**Mini stepper for home use**

**Who and why**
- For people in small flats who want leg exercise indoors without a large machine.
- A mini stepper: the user stands on two pedals and treads them down in turn. There is no handrail and no mains lead.

**What it must do**
- Carry a 100 kg user, with the whole weight on one pedal when stepping.
- Bring each pedal back up for the next step without the user lifting it.
- Sink under control: a full step takes the heaviest user at least 0.5 s.
- Let the user set the heel travel by hand, without tools, from 100 mm or less to 180 mm or more.
- Count steps at every height setting.
- Offer two places to hook elastic arm bands with 8 mm hooks.

**Duty and surroundings**
- Dry rooms at about 20 °C, 60 steps a minute, up to 15 minutes at a time.
- Stands on wood or tile without sliding or marking.

**Size and mass**
- In use, no more than 380 mm wide, 450 mm long and 360 mm high at any setting.
- 9 kg at most, so that the boxed product stays a 10 kg parcel.
- Pedals at least 270 × 110 mm.

**Safety and service**
- The battery can be reached only with a tool.
- Screws, bearings and battery in standard sizes.

**Business**
- 50,000 a year.
- Target cost 25 euros ex works, for a shop price near 70 euros.
- The maker builds welded-tube fitness goods. New tools must pay back within two years. Final assembly is at benches, with hand tools and small presses.

The designer's answer:

**What the loads are**

The user weighs 981 N. Three cases matter:

- **Stepping:** all 981 N on the middle of one pedal, 179 mm behind its pivot.
- **Standing still:** 490 N on each pedal, with nothing moving. I double this for someone who jumps on.
- **Weight on the heel:** 981 N on the pedal's end, 332 mm behind the pivot.

The feet must reach round the pedals, or weight on an edge tips the machine. Floor tubes of 280 mm would end them about 28 mm inside the pedals' outer edges; at 360 mm they end 12 mm outside. The rear tube lies 282 mm behind the pivot, 50 mm short of the pedals' ends, so two heel tubes welded to it carry a third pair of feet to 355 mm. Full weight on one bends it with 981 N × 54 mm = 53 N m. With a section modulus of about 1,510 mm³ that is 35 MPa, in S235.

**Lifting the other pedal, slowing the fall, setting the height**

| Question | Option | Result |
|---|---|---|
| Return | Springs | Both pedals sink when the user stands still, unless the springs hold 490 N a side; then a light user can't tread them down |
| | Rocker between the arms | Works, but needs four ball joints and a sliding pivot for height |
| | **Rope round a pulley** | One rope and one pulley; equal weight on both pedals balances |
| Resistance | One two-way damper | Every second step goes through the rope: 981 × 174 / 43 = 4.0 kN |
| | **A damper under each arm** | In a step the rope only lifts the empty pedal |
| Height | Movable stops under both pedals | Two settings near the floor, each with about 60 mm of travel |
| | **Movable pulley** | One knob, 8.5 mm of travel |

Both arms turn on one fixed axle through a post. A lever under each pivot pulls its end of the rope. The pulley sits behind the post in a fork, which a screw pushes rearward.

**Arms light enough for the parcel**

Each beam is 40 × 25 × 2 mm tube. Standing still bends it at the pivot sleeve with 490 N × 160 mm = 78 N m. With a section modulus of about 1,870 mm³ that is 42 MPa, or 84 MPa doubled, in S355. A solid bar of the same width and strength would add about 2 kg for the pair and break the 9 kg limit.

The pedal is wider than the beam and sits 18 mm further out. An 84 × 240 × 3 mm steel plate on the beam carries its ribs.

**Rope, pulley and fork**

At mid step the rope pulls 43 mm from the axle and the foot presses at 174 mm, so standing still gives 490 × 174 / 43 = 2.0 kN in the rope and about 4 kN in the fork. Doubled, that is 4 and 8 kN. The rope eyes break at 10 kN. The 4203 pulley bearing is rated at 9.5 kN static and the needle thrust bearing behind the screw at 9.2 kN. That covers a jump up to 9.2 / 8 × 179 = 206 mm behind the pivot; for landings nearer the heel, both bearings must grow.

The 6 mm rope runs on an 85 mm circle, 14 times its thickness. The fork's stem swivels on the thrust bearing, so the pulley can follow the rope without turning the knob. The M10 thread has a lead angle of 3 degrees and a nylon patch, and holds its setting.

**Cheap pivots where they suffice**

The cost target rules out ball bearings in the arms. Four moulded PA6 bushes run on the 24 mm axle. The worst one sees 3.1 kN doubled, and 3,100 / (24 × 15) = 9 MPa. The pulley would load a plain bush of its bearing's size with 8,000 / (17 × 16) = 29 MPa, so it gets the one ball bearing.

**Dampers that never become the end stop**

A foot on the pedal's middle puts 981 × 179 / 120 = 1.46 kN into the damper. On a 24 mm bore that is 32 bar, and about 37 with the pressure left above the piston. In the same ratio, weight on the heel gives 37 × 332 / 179 = 69 bar. The inner tube is rated for that and must be tested at it; at 6.9 × 12 / 1.5 = 55 MPa its 1.5 mm wall is far from yielding. Its 1 mm seat isn't: the foot valve's press fit stretches it by up to 0.09 / 25 = 0.36%, past yield, so the test must also show that the valve stays tight.

The 12 mm rod displaces 113 mm² × 83 mm = 9.4 cm³ in the longest step. This oil leaves through a 0.35 mm bleed in the foot disc into the space between two tubes. A second bleed, 0.63 mm, feeds the rod's side. Bleeds of 0.5 and 0.9 mm would give 0.7 to 0.9 s for that step, but only about 0.3 s for the shortest, which moves the rod 32 mm. Mine are 30% smaller: at the same pressures I expect 1.4 to 1.8 s and 0.3 / 0.7² = 0.6 s.

The damper has 94 mm of stroke. A rubber stop under the heel ends each step with 4.1 mm left at the shut end. At the other end, a collar under the knob stops the screw where the raised arm reaches 29 degrees, with 7.1 mm left.

The tubes get hot enough to burn skin, so each wears a vented guard. Four ribs grip the tube's foot and hold the guard's 1.5 mm wall about 2.5 mm off it. The windows above and below are 5 mm high, too narrow for a finger.

**Counting at the lowest step**

A magnet on the left lever closes a reed switch near the bottom of the step, since every height setting shares that end. The switch must open again within the shortest step, so it is bought with a drop-out of 0.9 mT or more.

**Materials and processes at 50,000 a year**

| Pieces | Material | Process and what it asks |
|---|---|---|
| Post, spine, beams | S355 | Sawn stock tube, saddled ends, welded in jigs |
| Floor and heel tubes, sleeves | S235 | Sawn tube; heel tubes saddled; sleeves reamed after welding |
| Levers, pedal plates, clevises; lugs, eyelets | S355; S235 | Pressed from sheet; one thickness each |
| Axle, guide | S235 | Turned from 24 mm bar |
| Fork; stem, thrust pin, pulley spacers | S355; C10C | Die bent; cold headed; zinc plated |
| Damper tubes; cover; base | S235; DC01; C10C | Sawn; deep drawn; cold headed |
| Damper rod | C45 | Turned, hardened, ground, chromed |
| Piston, rod guide, foot valve, rope rings | Sintered steel | Holes along the pressing axis |
| Pedals, dome caps | PP | Injection moulded; two handed pedal moulds |
| Treads, foot caps | TPE | Injection moulded; barbs strip off |
| Pivot bushes, collars; pulley, damper guards | PA6; PA6-GF30 | Injection moulded; pulley round its bearing |
| Knob, counter case, button | ABS | Injection moulded; knob over its screw |
| Bump stops | Rubber | Transfer moulded |

Bought: rope with swaged eyes, bearings, seals, screws, reed sensor, magnet, display and a CR2032 cell, which the program doesn't model.

**Order of assembly**

1. Weld and powder coat the base and arms, with running faces masked.
2. Load each damper upside down, fill it with oil, and weld the base in while it is pressed on the stack. Push the guard on from the base's end.
3. Push on the foot caps; fit the sensor.
4. Screw in the knob; slide in the fork with pulley and rope.
5. Press the bushes into the arms; fit magnet, stops, pedals and treads, and bolt a rope eye to each lever.
6. Stand the dampers between their lugs; slide collars and arms on the axle; fit washers, screws and caps; bolt the dampers in.
7. Plug the counter into the post and lock it with a screw.
8. Test under load. With the knob on its stop and one pedal down, the other heel must still lift 10 mm by hand; if not, the rope is changed.

**Check against the brief**

The model below doesn't have the new step sensor yet, and this holds up its release.

| Target | Verdict |
|---|---|
| 100 kg on one pedal | To be tested; the weld corners of beam and spine, and the pedal on its plate, are the doubtful places |
| Pedals return | Met, by the other foot's tread |
| Step of 0.5 s or more | Missed at the lowest setting with the weight on the heel, 0.6 × √(37 / 69) = 0.44 s, so the bleed must narrow toward the damper's shut end; on the pedal's middle to be tested, with 0.6 s expected at the lowest setting, 1.4 to 1.8 s at the highest |
| Heel travel 100 to 180 mm | Met as a setting: 88 mm with the knob 8 mm out; 229 mm at its stop, 209 with the longest rope; at 60 steps a minute the bleeds leave at most 0.71 × 229 = 163 mm, and 180 would take a wider bleed high in the stroke |
| Counts at every height | Missed at 60 steps a minute on the longest steps, which the bleeds end at 1 / 1.4 = 71% of their travel or less, with the switch still open; to be tested at both ends of the knob's range |
| Band hooks | Met: two 9.5 mm holes |
| 15 minutes at 60 steps a minute | Missed with 100 kg on the longest steps, which puts about 43 W into each damper and may heat its seals to their 120 °C limit in about 12.6 minutes, so the manual calls for a rest after 10; to be tested on shorter steps |
| Floor grip, no marks | To be tested; soft ribbed caps |
| 380 × 450 × 360 mm | Met: 366 × about 430 × about 328, with the rubber stop squeezed |
| 9 kg | To be weighed: 8.6 kg with oil and rope, which leaves 0.4 |
| Pedals 270 × 110 mm | Met: 306 × 126 mm |
| Battery behind a tool | Met: one screw locks the case; the cell's holder isn't in the model yet |
| Standard sizes | Met for screws, bearings and cell |
| Bench assembly | Met: steps 3 to 7 take hand tools, and a small press for the bushes |
| 25 euros, tool payback | Not costed; plain bushes, stock tube and a single rope serve it, but prices for pieces and tools are needed before release |

**What I accept, and what stays open**

- Stepping flat out, a heavy user could bring the seals to their 120 °C limit. Bleeds of 0.5 and 0.9 mm would let 60 W into each damper and do it in about 9 minutes. Mine cut the heat to 60 × 2 / 2.8 = 43 W, which makes it 9 × 60 / 43 = 12.6 minutes. The manual calls for a rest after 10, which is 5 short of the brief's 15. The dampers must hold or shed more heat, or the buyer must agree to the rest, and that answer isn't in yet. This time is to be tested, and the rest's length found, with the guards on, since they slow the cooling.
- The guards' outside may still reach about 75 °C, too hot to hold. The manual warns of it, and it is to be measured; if it proves true, the wall must stand further off the tube.
- The pedals' ends come down to about 17 mm above the heel tubes, or 9 with the rubber stop squeezed, and can crush fingers there. The manual must warn of it and keep children away, but that doesn't settle it: the pedals' ends or heel tubes must leave the 25 mm that ISO 13854 gives for fingers, or a guard must close the gap.
- Weight on the heel squeezes the rubber stop about 7 mm and leaves the damper only 1.3 mm; a rubber buffer on the rod backs it.
- The rope lags about 4 degrees at mid step.
- Only the left pedal's steps are sensed, and those that end well above the stop are missed. No single switch point lies within all of these and the shortest steps, so the new sensor must register the arm's change of direction instead. Its kind, its magnet and its draw on the cell have to be worked out.
- Damp PA6 swells, and may halve the bushes' fitted play of about 0.16 mm.

design.py (build123d, millimetres) builds the pieces and their assembly, and ends with product, the parts list, where each made piece names the folder of its shop programs. Its other words: bodies: what moves as one, the first standing still; joins: how the copies of a body hold; joints: a tree, each at 0 in the pose drawn; holds_by: the pair that keeps a setting, or hand, or load; stops: copies that meet at the end of a range; loops: pins that close a linkage; couples: gears, screws, belts and cables; followers: pushed along until they touch; springs: their two ends; cables: drawn only; order: each copy with the way it comes from, and how far; show: about six seconds of the product at work; comes_out: pulls right out; pushed: stays until it is moved on; carries: the load of its use; yearly: how many are made in a year; spec: the ratings, loads, sizes and flows of such a product; turn: leaves its place by turning. Part 1 of 2:

FILE: design.py
"""Mini stepper: two pedal arms on one axle, linked by a rope, each on a twin-tube oil damper."""
from bisect import bisect
from functools import cache
from math import asin, atan2, copysign, cos, degrees, dist, hypot, radians, sin, tan

from build123d import *


# Base. The user faces -y, so the left side is +x.
TUBE_D, TUBE_WALL, TUBE_L, TUBE_Z, WHEELBASE = 38, 1.5, 360, 22.5, 282
HEEL_X, HEEL_L, HEEL_ROOT = 130, 72, 4  # heel tubes, measured from the rear floor tube's axis
POST_D, POST_WALL, WALL, POST_TOP = 60, 2.5, 2, 164.5
SPINE_W, SPINE_H, SPINE_SLOPE, BOX_R = 32, 32, 25, 3
VENT_D, VENT_AT = 5, 50
AXLE_Z, BAR_D, BAR_HOLE = 136.5, 24, 24.1  # axle and guide bar
AXLE_TAP, AXLE_DRILL = 22, 28  # M8
FOOT_D, FOOT_L, FOOT_SOCKET, FOOT_RIBS = 45, 30, 27, 24
LUG_T, LUG_W, M8_HOLE = 3, 22, 8.5

# Arms: y runs along the beam from the axle, z is square to it.
LEFT, RIGHT = -9.5, 24  # degrees above level
SLEEVE_X, SLEEVE_L, BUSH_L, FLANGE, END_PLAY = 44, 71, 18, 2, 0.5
SLEEVE_WALL, SLEEVE_BORE, BUSH_RIBS = 2.5, 33.5, 14
CAP_H, CAP_WALL, CATCHES, CATCH_W, BARB, PRY_NOTCH = 11, 1.6, 3, 3, 0.35, (6, 1.2)
BEAM_X, BEAM_W, BEAM_H, BEAM_L = 88, 40, 25, 316
LEVER_X, LEVER_T, LEVER_R, LEVER_EYE, LEVER_ROOT = 74, 5, 12, (1.5, -48), 48
EYELET_X, EYELET_T, EYELET_W, EYELET_Z, EYELET_HOLE = 102, 2.5, 18, 30, 9.5
STOP_Y, STOP_D, STOP_H, STOP_SEAT, STOP_PILOT = 294, 29, 23, 8, 4.1
# The magnet closes the reed switch near the left pedal's bump stop, and lets it open even at the lowest step height
MAGNET_AT, MAGNET_D, MAGNET_H, PIN_D, PIN_L, HOLDER_D = (19.5, -27), 5, 3, 7, 27.5, 11
AXLE_X = SLEEVE_X + SLEEVE_L + 2 * FLANGE + END_PLAY
LOWEST = degrees(asin((BEAM_H / 2 + STOP_H + TUBE_D / 2) / hypot(WHEELBASE, AXLE_Z - TUBE_Z)) - atan2(AXLE_Z - TUBE_Z, WHEELBASE))  # on the bump stop

# Pedal: heights of skirt edge, crease, rim and deck at each station.
PEDAL_X, PEDAL_W, TOE, HEEL, END_DEPTH, END_FULLNESS = 106, 126, 26, 332, 55, 2.35
STATIONS = (TOE, 50, 80, 120, 180, 240, 290, HEEL)
SKIRT = (13, 13, 12.5, 12, 10.5, 7.5, -3.5, -11)
CREASE = (25.5, 25, 24.5, 24, 27, 32, 30.5, 23.5)
RIM = (44, 38, 31, 28, 31, 35.5, 34, 27.5)
DECK = (25, 24.5, 24, 24.5, 27.5, 31.5, 30, 23.5)
TREAD_INSET, RECESS, FLOOR, PROUD, GROOVE_W, GROOVE_H = 20, 1.8, 2.6, 0.3, 1.6, 0.7
PLAID = ((48, 43, 51, (0, 13)), (-61, 4, 67, (0, 11, 23, 35)))  # angle, first line, period, lines
RIB_T, RIB_PITCH, RIB_FROM, RIBS = 1.5, 22, 66, 12
FIN_TIP, FIN_HEEL = (29, 13.5), (50, 2)  # one rib hangs below the toe's skirt; it ends at the plate
PLATE_W, PLATE_L, PLATE_T, PLATE_R = 84, 240, 3, 10
PEDAL_SCREWS, PEDAL_HOLE, SCREW_SEAT, POCKET_D = (110, 242), 5.6, 18.5, 14.2
PEG_D, PEG_X, PEG_ROWS = 5, 28, (77, 143, 209, 275)
OVERHANG = PEDAL_X - BEAM_X
BOSSES = [(OVERHANG, y) for y in PEDAL_SCREWS]

# Height adjuster: y runs along its sloping axis from the middle of the post.
ADJUSTER_Z, ADJUSTER_SLOPE, FORK_ROLL = 88, -16, 8
GUIDE_L, GUIDE_TAP, GUIDE_BORE, STEM_D = 84, 20, 15.5, 15
THRUST_BORE, THRUST_W, RACE_T, PAD_T, PILOT_HOLE = 5, 4, 1, 4, (5.2, 15)  # needle thrust bearing AXK0515 between two AS0515 washers
KNOB_D, KNOB_H, KNOB_Y, KNOB_FLUTES, KNOB_SEAT, KNOB_HUB, KNOB_DISH = 46, 18, -43, 12, 7, 3, (35, 0.7)
KNOB_SCREW, KNOB_PITCH = 50, 1.5  # M10
KNOB_IN, KNOB_STOP_D = 0.5, 16.5  # the knob's travel inward, and the collar that ends it
FORK_Y, FORK_GAP, FORK_T, FORK_W, M10_HOLE = 54, 20.5, 4, 26, 10.5
PULLEY_Y, PULLEY_D, PULLEY_H, PULLEY_RIBS, ROPE_R, ROPE_D = 110, 90, 14, 12, 42.5, 6
BEARING_BORE, BEARING_D, BEARING_W = 17, 40, 16  # 4203
ROPE_EYE_T, ROPE_SHANK, ROPE_WASHER_D, ROPE_WASHER_T, RING_D, ROPE_RING_L = 5, 34, 21, 3.5, 14, 12.6
FLEET = 11  # degrees by which the rope runs inward from its eyes to the pulley, within 1.6 over a step
TIP_Y = KNOB_Y - KNOB_SEAT + KNOB_SCREW
STEM_Y = TIP_Y + PAD_T + THRUST_W
KNOB_OUT, FORK_OUT, KNOB_TURN = TIP_Y + GUIDE_L / 2, FORK_Y - GUIDE_L / 2, 360 * KNOB_IN / KNOB_PITCH

# Damper: z runs from the lower eye toward the upper one. It runs hot, so the manual calls for a rest after 10 minutes.
LOW_EYE, TOP_EYE, CLEVIS_GAP, DAMPER_D = (39, TUBE_Z), (234, -33), 22.6, 36
EYE_D, EYE_WALL, EYE_W, ROD_D, BUFFER_L = 25, 3, 17.5, 12, 6.5
EYE_SLEEVE_D, EYE_SLEEVE_L = 12, 22  # it slips into the coated clevis, whose cheeks the bolt draws onto it
BASE_Z, SEAM_LOW, SEAM_TOP, SHOULDER, COVER_TOP, NECK_D = 17, 18.5, 146, 154, 163.5, 25
BORE, INNER_LOW, INNER_TOP, SEAT_D, SEAT_L, LEAD_IN = 24, 23, 144, 25, 4, (0.9, 3)
BASE_D, BASE_TOP, FOOT_TOP, FOOT_PLUG_D, FOOT_NOTCH, FOOT_BLEED, PISTON_BLEED = 32.9, 21.5, 26, SEAT_D + 0.09, 5.4, 0.35, 0.63
ROD_L, ROD_STEP, PISTON_H, PORT_R, DISC_T = 143, 17, 9, 7.2, 0.25
PISTON_D, PISTON_HOLE, PORTS, PISTON_PORT, RING_GROOVE, RING_ROOT = 23.8, 6.1, 4, 2.5, 3.4, 20
GUIDE_LOW, SPIGOT_D, PLUG_D, GUIDE_HOLE, COVER_HOLE, RETURN_NOTCH = 138, 32.7, 23.8, 12.1, 12.5, (5.4, 3)
SEAL_H, SPRING_L, SPRING_D, SPRING_WIRE = 5, 10, 17, 1.4
SEAL_Z = COVER_TOP - TUBE_WALL - SEAL_H
GUARD_LOW, GUARD_L, GUARD_D, GUARD_WALL, GUARD_RIBS = 20, 143, 44, 1.5, 4
WINDOWS, WINDOW_W, WINDOW_H, WINDOW_PITCH = 13, 20, 5, 10

# Counter: z is measured from the top of the post.
CASE_H, CASE_PLUG, WINDOW, WINDOW_Y, BUTTON, BUTTON_Y = 3, 12, (30, 24), -2, (20, 5), 18.5
BEZEL_H, BEZEL_Y = 0.8, 9
LCD, LCD_Y, LEDGE, STRIP, STRIP_Y = (33, 30, 2), -1, 3, (37, 2.4, 5.1), 12.5
BOARD_D, BOARD_T, BOARD_Z, LEAD_AT = 50, 1.2, -4.5, (11, 18)
BOARD_SCREWS = [(x, y) for x in (-20, 20) for y in (-5.5, 5.5)]
SENSOR_X, SENSOR_Z, SENSOR_SCREWS = 35, 106, [(-8, 101.5), (8, 101.5)]
GROMMET_Z, GROMMET_HOLE, M2, M2_HOLE = 90, 8, 2, 2.2
LOCK_ANGLE, LOCK_Z, BUTTON_PLAY = 200, -8.5, 0.3

GRIP = 7.5  # a moulded seat is straight for this length, and drafted beyond
UP = (Align.CENTER, Align.CENTER, Align.MIN)
DOWN = (Align.CENTER, Align.CENTER, Align.MAX)
CUT = Mode.SUBTRACT
POINT = tan(radians(31))  # a drill's point, per mm of radius


def turned(*points):
    """A body of revolution about z from (r, z) corners; a third number rounds the corner."""
    with BuildPart() as body:
        with BuildSketch(Plane.XZ) as section:
            Polygon(*[p[:2] for p in points], align=None)
            for r, z, radius in (p for p in points if len(p) == 3):
                fillet(section.vertices().sort_by_distance((r, z, 0))[0], radius)
        revolve(axis=Axis.Z)
    return body.part


def tube(outside, inside, length):
    with BuildPart() as body:
        Cylinder(outside / 2, length, align=UP)
        if inside:
            Hole(inside / 2)
    return body.part


def flanged_bush(outside, inside, length, flange_d):
    """Its flange lies below z = 0."""
    return turned((inside / 2, -FLANGE), (flange_d / 2, -FLANGE), (flange_d / 2, 0), (outside / 2, 0), (outside / 2, length), (inside / 2, length))


def box_section(width, height):
    with BuildSketch() as section:
        RectangleRounded(width, height, BOX_R)
        RectangleRounded(width - 2 * WALL, height - 2 * WALL, BOX_R - WALL, mode=CUT)
    return section.sketch


def u_bracket(gap, thickness, width, reach, hole):
    """A strip bent to a U, its back on z = 0, with a hole through both round ends."""
    with BuildPart() as bracket:
        with BuildSketch(Plane.YZ):
            with Locations((0, 2 * reach)):
                RectangleRounded(gap + 2 * thickness, 4 * reach, 2 * thickness)
                RectangleRounded(gap, 4 * reach - 2 * thickness, thickness, mode=CUT)
        extrude(amount=width, both=True)
        with BuildSketch(Plane.XZ):
            SlotCenterToCenter(2 * reach, width, rotation=90)
            with Locations((0, reach)):
                Circle(hole / 2, mode=CUT)
        extrude(amount=gap, both=True, mode=Mode.INTERSECT)
    return bracket.part


# ---- Base
def make_floor_tube():
    return tube(TUBE_D, TUBE_D - 2 * TUBE_WALL, TUBE_L)


def make_heel_tube():
    """Carries a foot past the pedal's end. Its saddle stops short of a knife edge."""
    with BuildPart() as heel:
        with BuildSketch(Plane.XY.offset(HEEL_ROOT)):
            Circle(TUBE_D / 2)
            Circle(TUBE_D / 2 - TUBE_WALL, mode=CUT)
        extrude(amount=HEEL_L - HEEL_ROOT)
        Cylinder(TUBE_D / 2, 2 * TUBE_D, rotation=(0, 90, 0), mode=CUT)
    return heel.part


def make_post():
    with BuildPart() as post:
        with BuildSketch(Plane.XY.offset(TUBE_Z)):
            Circle(POST_D / 2)
            Circle(POST_D / 2 - POST_WALL, mode=CUT)
        extrude(amount=POST_TOP - TUBE_Z)
        with BuildSketch(Plane.YZ):  # saddle and axle holes
            with Locations((0, TUBE_Z)):
                Circle(TUBE_D / 2)
            with Locations((0, AXLE_Z)):
                Circle(BAR_HOLE / 2)
        extrude(amount=POST_D, both=True, mode=CUT)
        with BuildSketch(Plane.YZ):
            with Locations((0, GROMMET_Z)):
                Circle(GROMMET_HOLE / 2)
            with Locations(*SENSOR_SCREWS):
                Circle(M2 / 2)
        extrude(amount=POST_D, mode=CUT)
        with Locations((0, 0, ADJUSTER_Z)):
            Cylinder(BAR_HOLE / 2, 2 * POST_D, rotation=(ADJUSTER_SLOPE - 90, 0, 0), mode=CUT)
        with Locations(COUNTER * CASE_LOCK):
            Cylinder(M2 / 2, 12, mode=CUT)
    return post.part


def make_spine():
    span = WHEELBASE / cos(radians(SPINE_SLOPE))
    with BuildPart() as spine:
        with BuildSketch(Plane.XZ):
            add(box_section(SPINE_W, SPINE_H))
        extrude(amount=span - WALL * 5)
        Cylinder(TUBE_D / 2, POST_D, rotation=(0, 90, 0), mode=CUT)
        with Locations((0, -span, 0)):
            Cylinder(POST_D / 2, 2 * POST_D, rotation=(SPINE_SLOPE, 0, 0), mode=CUT)
        with Locations((0, -VENT_AT, 0)):
            Cylinder(VENT_D / 2, SPINE_H, align=DOWN, mode=CUT)
    return spine.part


def make_axle():
    r, end = BAR_D / 2, AXLE_X
    half = [(0, end - AXLE_DRILL - 3.4 * POINT), (3.4, end - AXLE_DRILL), (3.4, end - AXLE_TAP), (4, end - AXLE_TAP), (4, end), (r - 0.5, end), (r, end - 0.5)]
    return turned(*half, *[(x, -z) for x, z in reversed(half)])


def make_guide():
    r, bore = BAR_D / 2, GUIDE_BORE / 2
    return turned((5, 0), (r - 0.5, 0), (r, 0.5), (r, GUIDE_L - 0.5), (r - 0.5, GUIDE_L), (bore, GUIDE_L), (bore, GUIDE_TAP), (5, GUIDE_TAP - (bore - 5) * POINT))


def lug(centre, width, hole, thickness):
    """A round-ended plate that stands on a 38 mm tube."""
    with BuildPart() as plate:
        with BuildSketch() as shape:
            SlotCenterToCenter(2 * centre, width)
            split(bisect_by=Plane.YZ)
            Circle(TUBE_D / 2, mode=CUT)
            fillet(shape.vertices().group_by(Axis.X)[0], thickness / 3)
            with Locations((centre, 0)):
                Circle(hole / 2, mode=CUT)
        extrude(amount=thickness)
    return plate.part


def make_lug():
    return lug(LOW_EYE[0], LUG_W, M8_HOLE, LUG_T)


def make_foot_cap():
    r, grip, ribbed = FOOT_D / 2, TUBE_D / 2 - 0.4, FOOT_L - 1.5
    with BuildPart() as cap:
        add(turned((grip + 1, 0), (r, 0), (r - 0.4, ribbed, 0.6), (19.6, ribbed), (19.4, FOOT_L, 1), (13.6, FOOT_L), (13, FOOT_L - 1), (0, FOOT_L - 1), (0, FOOT_SOCKET), (grip, FOOT_SOCKET), (grip, 1.5)))
        with BuildSketch():
            with PolarLocations(r, FOOT_RIBS, 180 / FOOT_RIBS):
                Rectangle(1.4, 2.2)
        extrude(amount=FOOT_L, taper=-0.9, mode=CUT)
    return cap.part


# ---- Arms
def make_sleeve():
    return tube(TUBE_D, SLEEVE_BORE, SLEEVE_L)


def make_beam():
    with BuildPart() as beam:
        with BuildSketch(Plane.XZ):
            add(box_section(BEAM_W, BEAM_H))
        extrude(amount=-BEAM_L)
        Cylinder(TUBE_D / 2, 2 * BEAM_W, rotation=(0, 90, 0), mode=CUT)
        with Locations((0, STOP_Y)):
            Cylinder(STOP_PILOT / 2, BEAM_H, align=DOWN, mode=CUT)
    return beam.part


def make_pedal_plate():
    """Carries the pedal's ribs. It is fillet welded along both upper corners of the beam, four stitches of 40 a side."""
    with BuildPart() as plate:
        with BuildSketch():
            with Locations((0, RIB_FROM + (RIBS - 1) * RIB_PITCH / 2)):
                RectangleRounded(PLATE_W, PLATE_L, PLATE_R)
            with Locations(*BOSSES):
                RectangleRounded(PEDAL_HOLE, PEDAL_HOLE, 0.5, mode=CUT)
        extrude(amount=PLATE_T)
    return plate.part


def make_lever():
    (y, z), top = LEVER_EYE, -BEAM_H / 2
    heel = (LEVER_ROOT, top - 4)
    flank = atan2(heel[1] - z, LEVER_ROOT - y) + asin(LEVER_R / dist(LEVER_EYE, heel))
    with BuildPart() as lever:
        with BuildSketch() as shape:
            with BuildLine():
                Polyline((y - LEVER_R, z), (y - LEVER_R, top), (LEVER_ROOT, top), heel, (y + LEVER_R * sin(flank), z - LEVER_R * cos(flank)))
                CenterArc(LEVER_EYE, LEVER_R, 180, 90 + degrees(flank))
            make_face()
            Circle(TUBE_D / 2, mode=CUT)
            fillet([v for v in shape.vertices() if v.Y > z + LEVER_R], LEVER_T / 3)
            with Locations(LEVER_EYE):
                Circle(M8_HOLE / 2, mode=CUT)
        extrude(amount=LEVER_T)
    return lever.part


def make_eyelet():
    return lug(EYELET_Z, EYELET_W, EYELET_HOLE, EYELET_T)


def make_clevis():
    return u_bracket(CLEVIS_GAP, LUG_T, LUG_W, -TOP_EYE[1] - BEAM_H / 2, M8_HOLE)


def make_pivot_bush():
    """The flange bears on the sleeve's end at z = 0, and ribs grip its reamed bore. The land on the axle is straight, half from each core."""
    bore, r, seat, middle = BAR_D / 2 + 0.125, TUBE_D / 2, SLEEVE_BORE / 2 + 0.045, BUSH_L / 2 - FLANGE
    with BuildPart() as bush:
        add(turned((bore + 0.1, -2 * FLANGE), (15, -2 * FLANGE), (15, -FLANGE), (r, -FLANGE), (r - 0.05, 0), (seat, 0), (seat, GRIP), (seat - 0.17, BUSH_L - 1), (seat - 0.6, BUSH_L),
                   (bore + 0.1, BUSH_L), (bore, middle + GRIP), (bore, middle - GRIP)))
        with BuildSketch():
            with PolarLocations(seat, BUSH_RIBS):
                Rectangle(4.4, 3.7)
        extrude(amount=BUSH_L, taper=-0.6, mode=CUT)
    return bush.part


def make_collar():
    r, face = TUBE_D / 2, SLEEVE_X - FLANGE - END_PLAY
    with BuildPart() as collar:
        add(turned((r, 20), (r - 0.25, face), (15.3, face), (15.3, face - FLANGE), (BAR_D / 2 + 0.15, face - FLANGE), (BAR_D / 2 + 0.15, face - 4.5), (r - 2.7, face - 4.5, 1), (r - 2.5, 20)))
        Cylinder(POST_D / 2, POST_D, rotation=(0, 90, 0), mode=CUT)
    return collar.part


def make_dome_cap():
    """Three catches snap behind the axle washer, which lies from z = 2 to 4; the thin skirt bends between them."""
    r, washer = TUBE_D / 2, 16
    with BuildPart() as cap:
        for t, mode in ((0, Mode.ADD), (CAP_WALL, CUT)):
            with BuildSketch(Plane.XZ) as section:
                with BuildLine():
                    Polyline((0, CAP_H - t), (0, 0), (r - t, 0), (r - t - 0.1, 5 - t / 2))
                    TangentArc((0, CAP_H - t), (r - t - 0.1, 5 - t / 2), tangent=(1, 0))
                make_face()
                fillet(section.vertices().sort_by_distance((r, 5, 0))[0], 5 - t)
            revolve(axis=Axis.Z, mode=mode)
        with BuildSketch(*[Plane.XZ.rotated((0, 0, 360 * (k + 0.5) / CATCHES)) for k in range(CATCHES)]):
            Polygon((washer + 0.2, 0), (r - 1, 0), (r - 1, 3), (r - 2, 5), (14.5, 6.5), (14.5, 4.2), (washer + 0.1, 4.2), (washer + 0.1, 2.1), (washer - BARB, 1.55), align=None)
        extrude(amount=CATCH_W / 2, both=True)
        with Locations((r, 0)):  # for a screwdriver, underneath
            Box(3 * CAP_WALL, *PRY_NOTCH, align=UP, mode=CUT)
    return cap.part


def make_bump_stop():
    r = STOP_D / 2
    return turned((2.6, 0), (r, 0), (r - 1, STOP_H, 1.5), (6.5, STOP_H), (6, STOP_SEAT), (2.6, STOP_SEAT))


def make_magnet_pin():
    return tube(PIN_D, 0, PIN_L)


def make_magnet_holder():
    r, seat, pocket, floor = HOLDER_D / 2, PIN_D / 2 - 0.25, MAGNET_D / 2 + 0.1, PIN_L + MAGNET_H
    return turned((seat + 0.4, 4), (r, 4), (r - 0.4, floor + 1.2, 1), (0, floor + 1.2), (0, floor), (pocket, floor), (pocket + 0.1, PIN_L), (seat, PIN_L), (seat, PIN_L - GRIP))


# ---- Pedals
def level(row, y):
    """The height of one of the pedal's lines at y, on a smooth curve through its stations."""
    if not isinstance(row, tuple):
        return row
    y = min(max(y, TOE), HEEL)
    k = min(bisect(STATIONS, y), len(row) - 1) - 1
    step = STATIONS[k + 1] - STATIONS[k]
    t = (y - STATIONS[k]) / step
    p, q = ((row[b] - row[a]) / (STATIONS[b] - STATIONS[a]) * step for a, b in ((max(k - 1, 0), k + 1), (k, min(k + 2, len(row) - 1))))
    return (1 - t) ** 2 * ((1 + 2 * t) * row[k] + t * p) + t * t * ((3 - 2 * t) * row[k + 1] + (t - 1) * q)

def outline(inset, row):
    """The pedal's outline, drawn in by inset, at one height or along one of its lines."""
    half, depth, front, back = PEDAL_W / 2 - inset, END_DEPTH - inset, TOE + END_DEPTH, HEEL - END_DEPTH
    full = lambda v: copysign(abs(v) ** (2 / END_FULLNESS), v)
    end = [(half * full(round(cos(radians(a)), 9)), back + depth * full(round(sin(radians(a)), 9))) for a in (0, 16, 42, 69, 90, 111, 138, 164, 180)]
    side = [(-half, back + (front - back) * k / 8) for k in range(9)]
    edges = []
    for points, ways in ((end, (1, -1)), (side, (-1, -1))):
        for turn in (1, -1):
            path = [(x, y) if turn > 0 else (-x, TOE + HEEL - y) for x, y in points]
            tangents = [Vector(0, 1, level(row, y + 0.5) - level(row, y - 0.5)) * w * turn * dist(*path[:2]) for (_, y), w in zip((path[0], path[-1]), ways)]
            edges.append(Edge.make_spline([Vector(x, y, level(row, y)) for x, y in path], tangents, parameters=list(range(9)), scale=False))
    return Wire([edges[k] for k in (0, 2, 1, 3)])


def shell(*rings):
    """A ruled body through outlines, each (inset, height)."""
    return Solid.make_loft([outline(*ring) for ring in rings], ruled=True)


def under(row, lift=0, margin=5):
    """All that lies below one of the pedal's lines."""
    line = [(y, level(row, y) + lift) for y in (TOE + (HEEL - TOE) * k / 20 for k in range(21))]
    with BuildPart() as block:
        with BuildSketch(Plane.YZ):
            with BuildLine():
                Spline(*line)
                Polyline(line[0], (TOE - margin, line[0][1]), (TOE - margin, -60), (HEEL + margin, -60), (HEEL + margin, line[-1][1]), line[-1])
            make_face()
        extrude(amount=PEDAL_W / 2 + margin, both=True)
    return block.part

@cache
def make_left_pedal():
    """Its ribs lie on the plate, and the end ribs hook over it and stand on the beam."""
    seat, span = BEAM_H / 2 + PLATE_T, (RIBS - 1) * RIB_PITCH
    lip = tuple(c + 0.7 * (r - c) - 2.5 for c, r in zip(CREASE, RIM))
    dish = shell((13.2, 20), (10.2, 50)) - under(DECK)
    recess = shell((TREAD_INSET, 18), (TREAD_INSET, 40)) - under(DECK, -RECESS)
    floor = shell((11, 15), (7.7, 52)) - under(DECK, -RECESS - FLOOR)
    with BuildPart() as room:  # the hollow underside
        add(shell((1.8, -20), (3.5, tuple(c - 2 for c in CREASE)), (7.2, lip), (13, lip), (16, 48)))
        add(floor, mode=CUT)
        with BuildSketch(Plane.XY.offset(seat)):
            with Locations(*[(0, RIB_FROM + k * RIB_PITCH) for k in range(RIBS)]):
                Rectangle(PEDAL_W + 10, RIB_T)
            with Locations(*[(k * OVERHANG, RIB_FROM) for k in range(-2, 3)]):
                Rectangle(RIB_T, span, align=(Align.CENTER, Align.MIN))
            with Locations(*[(k * OVERHANG, RIB_FROM) for k in range(-1, 2)]):
                Rectangle(RIB_T, RIB_FROM - TOE + 5, align=(Align.CENTER, Align.MAX))
        extrude(amount=30, taper=-0.6, mode=CUT)
        with Locations(*[(x, y, seat) for x, y in BOSSES]):
            Cone(POCKET_D / 2 + 1.6, POCKET_D / 2 + 1.9, 30, align=UP, mode=CUT)
    with BuildPart() as fin:
        with BuildSketch(Plane.XY.offset(seat)):
            with Locations((OVERHANG, RIB_FROM)):
                Rectangle(RIB_T, RIB_FROM - FIN_TIP[0], align=(Align.CENTER, Align.MAX))
        extrude(amount=FIN_HEEL[1] - seat, taper=0.6)
        with BuildSketch(Plane.YZ):
            Polygon((TOE, FIN_HEEL[1]), FIN_HEEL, FIN_TIP, (TOE, FIN_TIP[1]), align=None)
        extrude(amount=PEDAL_W, mode=CUT)
    with BuildPart() as pedal:
        add(shell((-0.7, -15), (1, CREASE), (9, RIM), (15, RIM), (17, 49)))
        for hollow in (dish, recess, room.part, under(SKIRT)):
            add(hollow, mode=CUT)
        add(fin.part)
        with Locations(*[(0, RIB_FROM + y, seat) for y in (0, span)]):
            Box(PLATE_W - PLATE_R, RIB_T, PLATE_T, align=DOWN)
        with BuildSketch(Plane.XY.offset(SCREW_SEAT)):
            with Locations(*BOSSES):
                Circle(POCKET_D / 2)
        extrude(amount=20, taper=-0.6, mode=CUT)
        with Locations(*[(x, y, seat) for x, y in BOSSES]):
            Box(PEDAL_HOLE, PEDAL_HOLE, SCREW_SEAT - seat, align=UP, mode=CUT)
        with Locations(*[(x, y) for x in (-PEG_X, PEG_X) for y in PEG_ROWS]):
            Hole(PEG_D / 2 + 0.05)
    return pedal.part


def make_right_pedal():
    return make_left_pedal().mirror(Plane.YZ)


def make_tread():
    with BuildSketch() as plaid:
        for angle, first, period, lines in PLAID:
            with Locations(*[(0, first + k * period + line) for k in range(-1, 6) for line in lines]):
                Rectangle(GROOVE_W, 2 * PEDAL_W, rotation=angle)
            if angle > 0:  # one field stays plain
                with Locations((0, 257)):
                    Rectangle(28, 56, rotation=PLAID[1][0], mode=CUT)
        with Locations((0, (TOE + HEEL) / 2)):
            Rectangle(PEDAL_W - TREAD_INSET, HEEL - TOE - TREAD_INSET, mode=Mode.INTERSECT)
    grooves = extrude(plaid.sketch, amount=45, dir=(0, 0, 1)) - under(DECK, PROUD - GROOVE_H)
    r, neck = PEG_D / 2, RECESS + FLOOR + 0.4
    peg = turned((0, -1), (r, -1), (r, -neck), (r + 0.6, -neck - 0.2), (r - 0.6, -neck - 2.5), (0, -neck - 2.5))
    with BuildPart() as tread:
        add(shell((TREAD_INSET + 0.3, 18), (TREAD_INSET + 0.3, 40)))
        add(under(DECK, PROUD), mode=Mode.INTERSECT)
        add(under(DECK, -RECESS), mode=CUT)
        add(grooves, mode=CUT)
        with Locations(*[(x, y, level(DECK, y)) for x in (-PEG_X, PEG_X) for y in PEG_ROWS]):
            add(peg)
    return tread.part


# ---- Rope linkage
def make_knob():
    """The collar under its hub bottoms on the guide, so that a step always ends on the bump stop and never inside the other damper."""
    r, dish, face = KNOB_D / 2, KNOB_DISH[0] / 2, KNOB_H - KNOB_DISH[1]
    collar, stop = KNOB_STOP_D / 2, KNOB_Y + KNOB_IN + GUIDE_L / 2
    with BuildPart() as knob:
        add(turned((0, stop), (collar, stop), (collar + 0.1, KNOB_HUB, 1), (11.6, KNOB_HUB), (11.9, KNOB_H - 3, 1), (r - 3.6, KNOB_H - 3, 1.5), (r - 3.3, 0), (r, 0), (r - 0.3, KNOB_H, 4),
                   (dish, KNOB_H), (dish - 2, face), (0, face)))
        with Locations((0, 0, face + 10.8)):
            Sphere(13.5, mode=CUT)
        with BuildSketch():
            with PolarLocations(r, KNOB_FLUTES, 180 / KNOB_FLUTES):
                Rectangle(1.6, 5)
        extrude(amount=KNOB_H, taper=-1, mode=CUT)
        with Locations((0, 0, KNOB_SEAT)):
            add(make_knob_screw(), mode=CUT)
    return knob.part


def make_fork():
    return u_bracket(FORK_GAP, FORK_T, FORK_W, PULLEY_Y - FORK_Y, M10_HOLE)


def make_stem():
    """It swivels on the thrust bearing, so the steps cannot turn the knob's screw."""
    r, length, (d, depth) = STEM_D / 2, FORK_Y - STEM_Y, PILOT_HOLE
    return turned((0, depth), (d / 2, depth), (d / 2, 0), (r, 0), (r, length), (0, length))


def make_thrust_pin():
    """Its head lies on the screw's tip; its pilot carries the thrust bearing and runs greased in the stem."""
    r, pilot, tip = STEM_D / 2, THRUST_BORE / 2 - 0.05, PAD_T + THRUST_W + PILOT_HOLE[1] - 1
    return turned((0, 0), (r, 0, 0.5), (r, PAD_T), (pilot, PAD_T), (pilot, tip, 0.5), (0, tip))


def make_pulley():
    """The hub is moulded round its bearing. The top is a smooth dish, with ribs beneath."""
    r, h, root = PULLEY_D / 2, PULLEY_H / 2, ROPE_R - ROPE_D / 2
    seat, side = BEARING_D / 2, BEARING_W / 2
    hub = [(seat, side), (seat - 1.5, side), (seat - 1.5, side + 1.5), (seat + 2.8, side + 1.5, 1)]
    top = [(seat + 3, 3, 1), (27, 3, 2), (32, h, 4), (r, h, 1), (r, 4.2), (ROPE_R, 3.3)]
    underside = [(ROPE_R, -3.3), (r, -4.2), (r, -h, 1), (root + 1, -h, 2), (root - 2.4, -2.5, 3), (root - 2.6, h - 3, 1.5), (33, h - 3), (28, 0), (seat + 3, 0, 1)]
    with BuildPart() as ribs:
        with BuildSketch(Plane.XY.offset(-4)):
            with PolarLocations((seat + root) / 2 + 0.5, PULLEY_RIBS):
                Rectangle(root - seat - 3, 2)
        extrude(amount=h + 3, taper=-0.6)
        add(turned((0, 1.5), (27.5, 1.5), (34, h), (0, h)), mode=CUT)
    with BuildPart() as pulley:
        add(turned(*hub, *top, *underside, *[(x, -z, *f) for x, z, *f in reversed(hub)]))
        add(ribs.part)
        Torus(ROPE_R + 0.35, 3.35, mode=CUT)
    return pulley.part


def make_pulley_spacer():
    """A k6 seat in the bearing; the pair slips into the fork, whose cheeks the bolt draws onto it."""
    return flanged_bush(BEARING_BORE + 0.01, 10.3, BEARING_W / 2 - 0.5, 22)


def make_rope_ring():
    """An oil-filled bush for the rope's eye; its flange backs the inner washer."""
    return flanged_bush(RING_D, 8.4, ROPE_RING_L, ROPE_WASHER_D - 1)


def make_rope_washer():
    return tube(ROPE_WASHER_D, RING_D + 0.3, ROPE_WASHER_T)


# ---- Damper
def make_eye():
    return tube(EYE_D, EYE_D - 2 * EYE_WALL, EYE_W)


def make_eye_bush():
    r, bore = EYE_D / 2 - EYE_WALL + 0.045, EYE_SLEEVE_D / 2 + 0.125
    return turned((bore + 0.1, -FLANGE), (EYE_D / 2 - 0.5, -FLANGE), (EYE_D / 2 - 0.5, 0), (r, 0), (r, EYE_W / 2 - 2), (r - 0.5, EYE_W / 2 - 1), (bore, EYE_W / 2 - 1))


def make_eye_sleeve():
    return tube(EYE_SLEEVE_D, 8.4, EYE_SLEEVE_L)


def make_damper_base():
    """A plug with no shoulder: it is pushed into the outer tube until it clamps the parts inside. A ring channel leads oil to the foot valve's ports."""
    r, channel = BASE_D / 2, BASE_TOP - 2
    return turned((0, EYE_D / 2), (7, EYE_D / 2, 0.5), (8, BASE_Z, 1), (r, BASE_Z, 0.5), (r, BASE_TOP, 0.5), (15, BASE_TOP), (14.5, channel, 0.5), (5.5, channel, 0.5), (5, BASE_TOP), (0, BASE_TOP))


def make_outer_tube():
    return tube(DAMPER_D, DAMPER_D - 2 * TUBE_WALL, SEAM_TOP - SEAM_LOW)


def make_damper_guard():
    """Its ribs grip the outer tube's foot and hold the wall off the heat. The windows face up and down, as the mould opens."""
    r, inside, grip = GUARD_D / 2, GUARD_D / 2 - GUARD_WALL, DAMPER_D / 2 - 0.1
    with BuildPart() as guard:
        add(turned((inside - 0.2, 0), (r, 0), (r, GUARD_L), (inside + 0.2, GUARD_L)))
        with BuildSketch():
            with PolarLocations((grip + r) / 2 - 0.5, GUARD_RIBS, 45):
                Rectangle(r - grip + 0.8, 3.5)
        extrude(amount=GUARD_L, taper=0.3)
        add(turned((0, 0), (grip, 0), (grip, GRIP), (grip + 0.3, GRIP + 1), (grip + 0.7, GUARD_L), (0, GUARD_L)), mode=CUT)
        with Locations(*[(0, 0, 16 + k * WINDOW_PITCH) for k in range(WINDOWS)]):
            Box(WINDOW_W, 2 * GUARD_D, WINDOW_H, mode=CUT)
    return guard.part


def make_inner_tube():
    """The foot valve is pressed into the seat, whose shoulder limits the lift of its disc."""
    r, seat, length = BORE / 2, SEAT_D / 2, INNER_TOP - INNER_LOW
    return turned((seat, 0), (r + TUBE_WALL, 0), (r + TUBE_WALL, length), (r + LEAD_IN[0], length), (r, length - LEAD_IN[1]), (r, SEAT_L), (seat, SEAT_L))


def make_foot_valve():
    r, plug, top = SPIGOT_D / 2, FOOT_PLUG_D / 2, FOOT_TOP
    with BuildPart() as valve:
        add(turned((0, BASE_TOP), (r, BASE_TOP), (r, INNER_LOW), (plug, INNER_LOW), (plug, top - 0.4), (plug - 0.2, top - 0.4), (plug - 0.6, top),
                   (PORT_R + 1.5, top), (PORT_R + 1.3, top - 0.8), (PORT_R - 1.3, top - 0.8), (PORT_R - 1.5, top), (0, top)))
        with PolarLocations(PORT_R, PORTS):
            Hole(PISTON_PORT / 2)
        with PolarLocations(r, PORTS, 180 / PORTS):
            Hole(FOOT_NOTCH / 2)
    return valve.part


def cover_face(t):
    """The cover's outside (t = 0) or inside (t = its thickness), from the seam to the top."""
    r, neck = DAMPER_D / 2 - t, NECK_D / 2 - t
    return [(r, SEAM_TOP), (r, SHOULDER - t, 3 - t), (neck, SHOULDER - t, 1.5 + t), (neck, COVER_TOP - t, 3 - t)]


def make_cover():
    hole = COVER_HOLE / 2
    return turned(*cover_face(0), (hole, COVER_TOP), (hole, COVER_TOP - TUBE_WALL), *reversed(cover_face(TUBE_WALL)))


def make_rod_guide():
    r, plug, bore, top, pocket = SPIGOT_D / 2, PLUG_D / 2, GUIDE_HOLE / 2, SHOULDER - TUBE_WALL, SEAL_Z - 1 - SPRING_L
    with BuildPart() as guide:
        add(turned((bore, GUIDE_LOW), (plug, GUIDE_LOW), (plug, INNER_TOP), (r, INNER_TOP), (r, top - 1.5), (r - 0.3, top - 1.5), (r - 1.5, top), (14, top), (13.5, top - 1), (SPRING_D / 2 + 0.5, top - 1), (SPRING_D / 2 + 0.5, pocket), (bore, pocket)))
        with BuildSketch(Plane.XY.offset(INNER_TOP)):  # oil return notches
            with PolarLocations(r, 2):
                SlotOverall(*RETURN_NOTCH)
        extrude(amount=SHOULDER - INNER_TOP, mode=CUT)
    return guide.part


def make_rod():
    """M6 at the tip, z = 0, then the piston's seat."""
    r = ROD_D / 2
    return turned((0, 0), (2.3, 0), (3, 0.7), (3, ROD_STEP), (r - 0.5, ROD_STEP), (r, ROD_STEP + 1.5), (r, ROD_L), (0, ROD_L))


def make_piston():
    r, bore, root, land = PISTON_D / 2, PISTON_HOLE / 2, RING_ROOT / 2, (PISTON_H - RING_GROOVE) / 2
    with BuildPart() as piston:
        add(turned((bore, 0), (PORT_R - 1.5, 0), (PORT_R - 1.3, 0.8), (PORT_R + 1.3, 0.8), (PORT_R + 1.5, 0), (r, 0), (r, land), (root, land), (root, PISTON_H - land), (r, PISTON_H - land), (r, PISTON_H), (bore, PISTON_H)))
        with PolarLocations(PORT_R, PORTS):
            Hole(PISTON_PORT / 2)
    return piston.part


def bleed_disc(outside, inside, bleed):
    with BuildPart() as disc:
        add(tube(outside, inside, DISC_T))
        with Locations((PORT_R, 0)):
            Hole(bleed / 2)
    return disc.part


def make_valve_disc():
    """Shut on the downstroke, when its bleed keeps the rod's side full; it bends open on the upstroke."""
    return bleed_disc(BORE - 3, 6.2, PISTON_BLEED)


def make_foot_disc():
    """Shut on the downstroke, when its bleed sets the pace: 37 bar and at least 1.4 s for the longest step under 100 kg. It floats up to refill the tube."""
    return bleed_disc(SEAT_D - 0.2, 10, FOOT_BLEED)


def make_buffer():
    return tube(ROD_D + 3, ROD_D - 0.4, BUFFER_L)


def make_seal_spring():
    return tube(SPRING_D, SPRING_D - 2 * SPRING_WIRE, SPRING_L)


# ---- Counter
def make_case(drilled=True):
    """It slips into the post, and one screw keeps it there and the cell out of a child's reach."""
    r, plug = POST_D / 2, POST_D / 2 - POST_WALL - 0.2
    with BuildPart() as case:
        add(turned((0, 1), (plug - 1.85, 1), (plug - 1.7, -CASE_PLUG), (plug - 0.15, -CASE_PLUG), (plug, 0), (r, 0), (r, 2, 0.6), (r - 3, CASE_H, 3), (0, CASE_H)))
        with BuildPart():  # the bezel stands above the button's field
            add(turned((0, 2.4), (r - 2, 2.4), (r - 3.5, CASE_H + BEZEL_H, 1.5), (0, CASE_H + BEZEL_H)))
            split(bisect_by=Plane.XZ.offset(-BEZEL_Y))
        with BuildSketch(Plane.XY.offset(BOARD_Z)):  # posts for the board
            with Locations(*BOARD_SCREWS):
                Circle(2.5)
        extrude(amount=1.5 - BOARD_Z, taper=-1)
        with BuildSketch(Plane.XY.offset(1)):  # a frame for display, contact strip and pad
            with Locations((0, LCD_Y)):
                Rectangle(LCD[0] + 2.8, LCD[1] + 2.8)
            with Locations((0, STRIP_Y), (0, -STRIP_Y)):
                Rectangle(STRIP[0] + 2.8, STRIP[1] + 2.8)
                Rectangle(STRIP[0] + 0.4, STRIP[1] + 0.4, mode=CUT)
            with Locations((0, LCD_Y)):
                Rectangle(LCD[0] + 0.4, LCD[1] + 0.4, mode=CUT)
            with Locations((0, BUTTON_Y)):
                Rectangle(BUTTON[0] + 4, 2 * BUTTON[1], mode=CUT)
        extrude(amount=-3)
        with Locations(*[(x, y, BOARD_Z) for x, y in BOARD_SCREWS]):
            Cone(0.88, 0.8, 6, align=UP, mode=CUT)
        with BuildSketch(Plane.XY.offset(1)):
            with Locations((0, WINDOW_Y)):
                RectangleRounded(*WINDOW, 1)
        extrude(amount=CASE_H, taper=-45, mode=CUT)
        with BuildSketch(Plane.XY.offset(1)):
            with Locations((0, BUTTON_Y)):
                SlotOverall(BUTTON[0] + 0.5, BUTTON[1] + 0.5)
        extrude(amount=CASE_H, mode=CUT)
        if drilled:
            with Locations(CASE_LOCK):
                Cylinder(M2_HOLE / 2, 12, mode=CUT)
    return case.part


def make_button():
    with BuildPart() as button:
        with BuildSketch(Plane.XY.offset(1)):
            SlotOverall(*BUTTON)
        extrude(amount=CASE_H + 0.5 + BUTTON_PLAY, taper=1)
        fillet(button.edges().group_by(Axis.Z)[-1], 1)
        with BuildSketch():  # flange
            SlotOverall(BUTTON[0] + 2.5, BUTTON[1] + 2.5)
        extrude(amount=1)
        with BuildSketch():
            with GridLocations(10.5, 0, 2, 1):
                SlotOverall(6.5, 2.2)
        extrude(amount=3, mode=CUT)
        Cylinder(1.25, -BOARD_Z - 1.5 - BUTTON_PLAY, align=DOWN)
    return button.part


def make_board():
    with BuildPart() as board:
        Cylinder(BOARD_D / 2, BOARD_T, align=UP)
        with Locations(*BOARD_SCREWS):
            Hole(1.1)
    return board.part


# ---- Bought parts
def make_button_screw(d, length):
    r, h = {8: 7, 10: 8.75}[d], 0.55 * d
    with BuildPart() as screw:
        add(turned((0, -length), (d / 2 - 0.6, -length), (d / 2, 0.6 - length), (d / 2, 0), (r, 0), (r, 0.3 * h), (0.45 * r, h, 0.5 * r), (0, h)))
        with BuildSketch(Plane.XY.offset(h)):
            RegularPolygon(0.31 * d, 6, major_radius=False)
        extrude(amount=-0.6 * h, mode=CUT)
    return screw.part


def make_pan_screw(d, length, tapping=True):
    r, h, tip = (0.95 * d, 0.8 * d, 0.8 * d) if tapping else (d, 0.8 * d, 0.1 * d)
    with BuildPart() as screw:
        add(turned((0, -length), ((d - tip) / 2, -length), (d / 2, tip - length), (d / 2, 0), (r, 0), (r, h, 0.5 * h), (0, h)))
        with Locations((0, 0, h)):
            for angle in (0, 90):
                Box(d, d / 4, h, rotation=(0, 0, angle), mode=CUT)
    return screw.part


def hexagon(flats, height):
    r, corner = flats / 2, flats / 3**0.5
    with BuildPart() as body:
        with BuildSketch():
            RegularPolygon(r, 6, major_radius=False)
        extrude(amount=height)
        add(turned((0, 0), (r - 0.1, 0), (corner + 0.1, 0.07 * flats), (corner + 0.1, height - 0.07 * flats), (r - 0.1, height), (0, height)), mode=Mode.INTERSECT)
    return body.part


def make_nut(d):
    flats, height, collar = {5: (8, 4.7, 1.5), 6: (10, 5.2, 1.8), 8: (13, 6.8, 2.4), 10: (16, 8.4, 3)}[d]
    with BuildPart() as nut:
        add(hexagon(flats, height))
        add(turned((0, height), (0.47 * flats, height), (0.4 * flats, height + collar), (0, height + collar)))
        Hole(d / 2)
    return nut.part


def make_knob_screw():
    with BuildPart() as screw:
        add(hexagon(16, 6.4))
        add(turned((0, 0), (5, 0), (5, 0.6 - KNOB_SCREW), (4.4, -KNOB_SCREW), (0, -KNOB_SCREW)))
    return screw.part


def make_rope_eye():
    """The barrel is set inward, so that the rope pulls straight through it and the middle of the eye."""
    neck = 13
    with BuildPart() as eye:
        with BuildSketch():
            Circle(11)
            with Locations((0, 5)):
                Trapezoid(19, 10, 65, align=(Align.CENTER, Align.MIN))
        extrude(amount=ROPE_EYE_T / 2, both=True)
        with BuildSketch(Plane.XZ.rotated((-FLEET, 0, 0)).offset(-neck)):
            Circle(5)
        extrude(amount=neck - ROPE_SHANK)
        Hole(RING_D / 2 + 0.1)
    return eye.part


def make_coach_bolt():
    """DIN 603 M5 x 16; the plate holds its square neck, so the nut is tightened from below."""
    with BuildPart() as bolt:
        add(turned((0, -16), (2, -16), (2.5, -15.5), (2.5, 0), (6.5, 0), (6.5, 0.6), (3, 3, 6), (0, 3)))
        Box(5.2, 5.2, 4, align=DOWN)
    return bolt.part


def make_display():
    """The front glass overhangs the back one; its contacts lie under that ledge, behind the bezel."""
    with BuildPart() as display:
        Box(*LCD, align=UP)
        with Locations((0, (LCD[1] - LEDGE) / 2)):
            Box(LCD[0], LEDGE, LCD[2] / 2, align=UP, mode=CUT)
    return display.part


def make_piston_ring():
    with BuildPart() as ring:
        Torus(RING_ROOT / 2 + 1.25, 1.25)
    return ring.part


def make_rod_seal():
    return turned((ROD_D / 2 - 0.3, 0.6), (7.5, 0), (11.2, 0), (11.2, SEAL_H, 1.5), (6.8, SEAL_H))

def make_sensor():
    with BuildPart() as sensor:
        with Locations((SENSOR_X, 0, SENSOR_Z)):
            Box(10, 23.5, 16, align=(Align.MAX, Align.CENTER, Align.CENTER))
        fillet(sensor.edges().filter_by(Axis.X), 1)
        Cylinder(POST_D / 2, POST_TOP, align=UP, mode=CUT)
        with Locations(Plane.YZ.offset(SENSOR_X)), Locations(*SENSOR_SCREWS):
            CounterBoreHole(M2_HOLE / 2, 2.25, 1.2, 10)
    return sensor.part


def make_grommet():
    r, inside, neck = POST_D / 2, POST_D / 2 - POST_WALL - 0.5, GROMMET_HOLE / 2
    return turned((1.5, inside - 1.5), (5, inside - 1.5), (5.2, inside), (neck, inside), (neck, r), (6, r), (6, r + 2, 1.5), (1.5, r + 2))


def make_switch():
    with BuildPart() as switch:
        Box(5.2, 5.2, 1.15, align=UP)
        with Locations((0, 0, 1.15)):
            Hole(1.05, 0.8)
    return switch.part


def make_block(length, width, height):
    with BuildPart() as block:
        Box(length, width, height, align=UP)
    return block.part


# ---- Places
SIDES = (1, -1)
SLOPE = {1: LEFT, -1: RIGHT}
ARM = {s: Pos(0, 0, AXLE_Z) * Rot(SLOPE[s], 0, 0) for s in SIDES}
ADJUSTER = Pos(0, 0, ADJUSTER_Z) * Rot(ADJUSTER_SLOPE, 0, 0)
FORK = ADJUSTER * Rot(0, FORK_ROLL, 0)
PULLEY = FORK * Pos(0, PULLEY_Y, 0)
COUNTER = Pos(0, 0, POST_TOP)
FLIP, REARWARD = Rot(180, 0, 0), Rot(-90, 0, 0)
HEEL_TUBE = [Pos(s * HEEL_X, WHEELBASE, TUBE_Z) * REARWARD for s in SIDES]


def point(place, *xyz):
    return tuple((place * Pos(*xyz)).position)


def way(place, *xyz):
    return tuple((place * Pos(*xyz)).position - place.position)


def outward(s, x, y=0, z=0):
    """At x from the middle on side s, with z pointing outward."""
    return Pos(s * x, y, z) * Rot(0, s * 90, 0)


def upright(x, thickness, z=0):
    """For a flat plate that stands lengthwise with its middle at x."""
    return Pos(x - thickness / 2, 0, z) * Plane.YZ.location


def damper_span(slope):
    """Length and slope of a damper under an arm of that slope."""
    _, y, z = point(Pos(0, -LOW_EYE[0], AXLE_Z - LOW_EYE[1]) * Rot(slope, 0, 0), 0, *TOP_EYE)
    return hypot(y, z), degrees(atan2(z, y))

def rope_eye_place(s):
    """The eye turns on its bolt to point at the pulley's rim."""
    at = Vector(point(ARM[s], s * (LEVER_X - LEVER_T - ROPE_RING_L / 2), *LEVER_EYE))
    run = Vector(point(PULLEY, s * ROPE_R, 0, 0)) - at
    return Pos(at) * Rot(degrees(atan2(run.Z, run.Y)), 0, 0)


SPAN = {s: damper_span(SLOPE[s])[0] for s in SIDES}
TUBE = {s: Pos(s * BEAM_X, *LOW_EYE) * Rot(damper_span(SLOPE[s])[1] - 90, 0, 0) for s in SIDES}
TOP = {s: TUBE[s] * Pos(0, 0, SPAN[s]) for s in SIDES}
ROD = {s: TOP[s] * Pos(0, 0, -EYE_D / 2 - ROD_L) for s in SIDES}
PISTON = {s: ROD[s] * Pos(0, 0, ROD_STEP - PISTON_H) for s in SIDES}
EYES = [(s, place[s]) for place in (TUBE, TOP) for s in SIDES]
ROPE_EYE = {s: rope_eye_place(s) for s in SIDES}
PLATE = {1: Pos(PEDAL_X, 0, BEAM_H / 2), -1: Pos(-PEDAL_X, 0, BEAM_H / 2 + PLATE_T) * Rot(0, 180, 0)}
CASE_LOCK = Rot(0, 0, LOCK_ANGLE) * outward(1, POST_D / 2, 0, LOCK_Z)
SHUT = COVER_TOP + BUFFER_L + EYE_D / 2
OPEN = GUIDE_LOW - ROD_STEP + ROD_L + EYE_D / 2

if __name__ == "__main__":
    def copies(piece, places):
        return [place * piece for place in places]

    clevis_x, ring_x = CLEVIS_GAP / 2 + LUG_T, LEVER_X - LEVER_T
    assembly = Compound(children=[
        *copies(make_floor_tube(), [outward(1, -TUBE_L / 2, y, TUBE_Z) for y in (0, WHEELBASE)]),  # Floor tube
        *copies(make_heel_tube(), HEEL_TUBE),  # Heel tube
        Pos() * make_post(),  # Post-1
        Pos(0, WHEELBASE, TUBE_Z) * Rot(-SPINE_SLOPE, 0, 0) * make_spine(),  # Spine-1
        outward(1, 0, 0, AXLE_Z) * make_axle(),  # Axle-1
        ADJUSTER * Pos(0, -GUIDE_L / 2, 0) * REARWARD * make_guide(),  # Guide-1
        *copies(make_lug(), [upright(s * BEAM_X + k * (CLEVIS_GAP + LUG_T) / 2, LUG_T, TUBE_Z) for s in SIDES for k in (s, -s)]),  # Lug
        *copies(make_foot_cap(), [outward(s, TUBE_L / 2 - FOOT_SOCKET, y, TUBE_Z) for y in (0, WHEELBASE) for s in SIDES] + [heel * Pos(0, 0, HEEL_L - FOOT_SOCKET) for heel in HEEL_TUBE]),  # Foot cap
        *copies(make_sleeve(), [ARM[s] * outward(s, SLEEVE_X) for s in SIDES]),  # Sleeve
        *copies(make_beam(), [ARM[s] * Pos(s * BEAM_X, 0, 0) for s in SIDES]),  # Beam
        *copies(make_pedal_plate(), [ARM[s] * PLATE[s] for s in SIDES]),  # Pedal plate
        *copies(make_lever(), [ARM[s] * upright(s * (LEVER_X - LEVER_T / 2), LEVER_T) for s in SIDES]),  # Lever
        *copies(make_eyelet(), [ARM[s] * upright(s * EYELET_X, EYELET_T) * Rot(0, 0, 90) for s in SIDES]),  # Eyelet
        *copies(make_clevis(), [ARM[s] * Pos(s * BEAM_X, TOP_EYE[0], -BEAM_H / 2) * FLIP * Rot(0, 0, 90) for s in SIDES]),  # Clevis
        *copies(make_pivot_bush(), [ARM[s] * place for s in SIDES for place in (outward(s, SLEEVE_X), outward(s, SLEEVE_X + SLEEVE_L) * FLIP)]),  # Pivot bush
        *copies(make_collar(), [outward(s, 0, 0, AXLE_Z) for s in SIDES]),  # Collar
        *copies(tube(32, 8.4, 2), [outward(s, AXLE_X, 0, AXLE_Z) for s in SIDES]),  # Axle washer
        *copies(make_button_screw(8, 20), [outward(s, AXLE_X + 2, 0, AXLE_Z) for s in SIDES]),  # Axle screw
        *copies(make_dome_cap(), [outward(s, AXLE_X - 2, 0, AXLE_Z) * Rot(0, 0, 90 - 90 * s) for s in SIDES]),  # Dome cap
        *copies(make_bump_stop(), [ARM[s] * Pos(s * BEAM_X, STOP_Y, -BEAM_H / 2) * FLIP for s in SIDES]),  # Bump stop
        *copies(tube(10, 5.3, 1), [ARM[s] * Pos(s * BEAM_X, STOP_Y, -BEAM_H / 2 - STOP_SEAT) * FLIP for s in SIDES]),  # Stop washer
        *copies(make_pan_screw(4.8, 19), [ARM[s] * Pos(s * BEAM_X, STOP_Y, -BEAM_H / 2 - STOP_SEAT - 1) * FLIP for s in SIDES]),  # Stop screw
        ARM[1] * outward(1, ring_x, *MAGNET_AT) * FLIP * make_magnet_pin(),  # Magnet pin-1
        ARM[1] * outward(1, ring_x - PIN_L, *MAGNET_AT) * FLIP * tube(MAGNET_D, 0, MAGNET_H),  # Magnet-1
        ARM[1] * outward(1, ring_x, *MAGNET_AT) * FLIP * make_magnet_holder(),  # Magnet holder-1
        ARM[1] * Pos(PEDAL_X, 0, 0) * make_left_pedal(),  # Left pedal-1
        ARM[-1] * Pos(-PEDAL_X, 0, 0) * make_right_pedal(),  # Right pedal-1
        *copies(make_tread(), [ARM[s] * Pos(s * PEDAL_X, 0, 0) for s in SIDES]),  # Tread
        *copies(make_nut(5), [ARM[s] * Pos(s * (PEDAL_X + x), y, BEAM_H / 2) * FLIP for s in SIDES for x, y in BOSSES]),  # Pedal nut
        *copies(make_coach_bolt(), [ARM[s] * Pos(s * (PEDAL_X + x), y, SCREW_SEAT) for s in SIDES for x, y in BOSSES]),  # Pedal screw
        ADJUSTER * Pos(0, KNOB_Y, 0) * Rot(90, 0, 0) * make_knob(),  # Knob-1
        ADJUSTER * Pos(0, KNOB_Y - KNOB_SEAT, 0) * Rot(90, 0, 0) * make_knob_screw(),  # Knob screw-1
        FORK * Pos(0, FORK_Y, 0) * REARWARD * make_fork(),  # Fork-1
        FORK * Pos(0, STEM_Y, 0) * REARWARD * make_stem(),  # Stem-1
        FORK * Pos(0, TIP_Y, 0) * REARWARD * make_thrust_pin(),  # Thrust pin-1
        FORK * Pos(0, TIP_Y + PAD_T, 0) * REARWARD * tube(STEM_D, THRUST_BORE, RACE_T),  # Thrust race-1
        FORK * Pos(0, TIP_Y + PAD_T + RACE_T, 0) * REARWARD * tube(STEM_D, THRUST_BORE, THRUST_W - RACE_T),  # Thrust bearing-1
        PULLEY * make_pulley(),  # Pulley-1
        PULLEY * Pos(0, 0, -BEARING_W / 2) * tube(BEARING_D, 28.8, BEARING_W),  # Bearing outer ring-1
        PULLEY * Pos(0, 0, -BEARING_W / 2) * tube(28.3, BEARING_BORE, BEARING_W),  # Bearing inner ring-1
        *copies(make_pulley_spacer(), [PULLEY * side * Pos(0, 0, -BEARING_W / 2) for side in (FLIP, Pos())]),  # Pulley spacer
        PULLEY * Pos(0, 0, FORK_GAP / 2 + FORK_T) * make_button_screw(10, 40),  # Pulley bolt-1
        PULLEY * Pos(0, 0, -FORK_GAP / 2 - FORK_T) * FLIP * make_nut(10),  # Pulley nut-1
        *copies(make_rope_eye(), [ROPE_EYE[s] * outward(s, 0) for s in SIDES]),  # Rope eye
        *copies(make_rope_ring(), [ARM[s] * outward(s, ring_x - ROPE_RING_L, *LEVER_EYE) for s in SIDES]),  # Rope ring
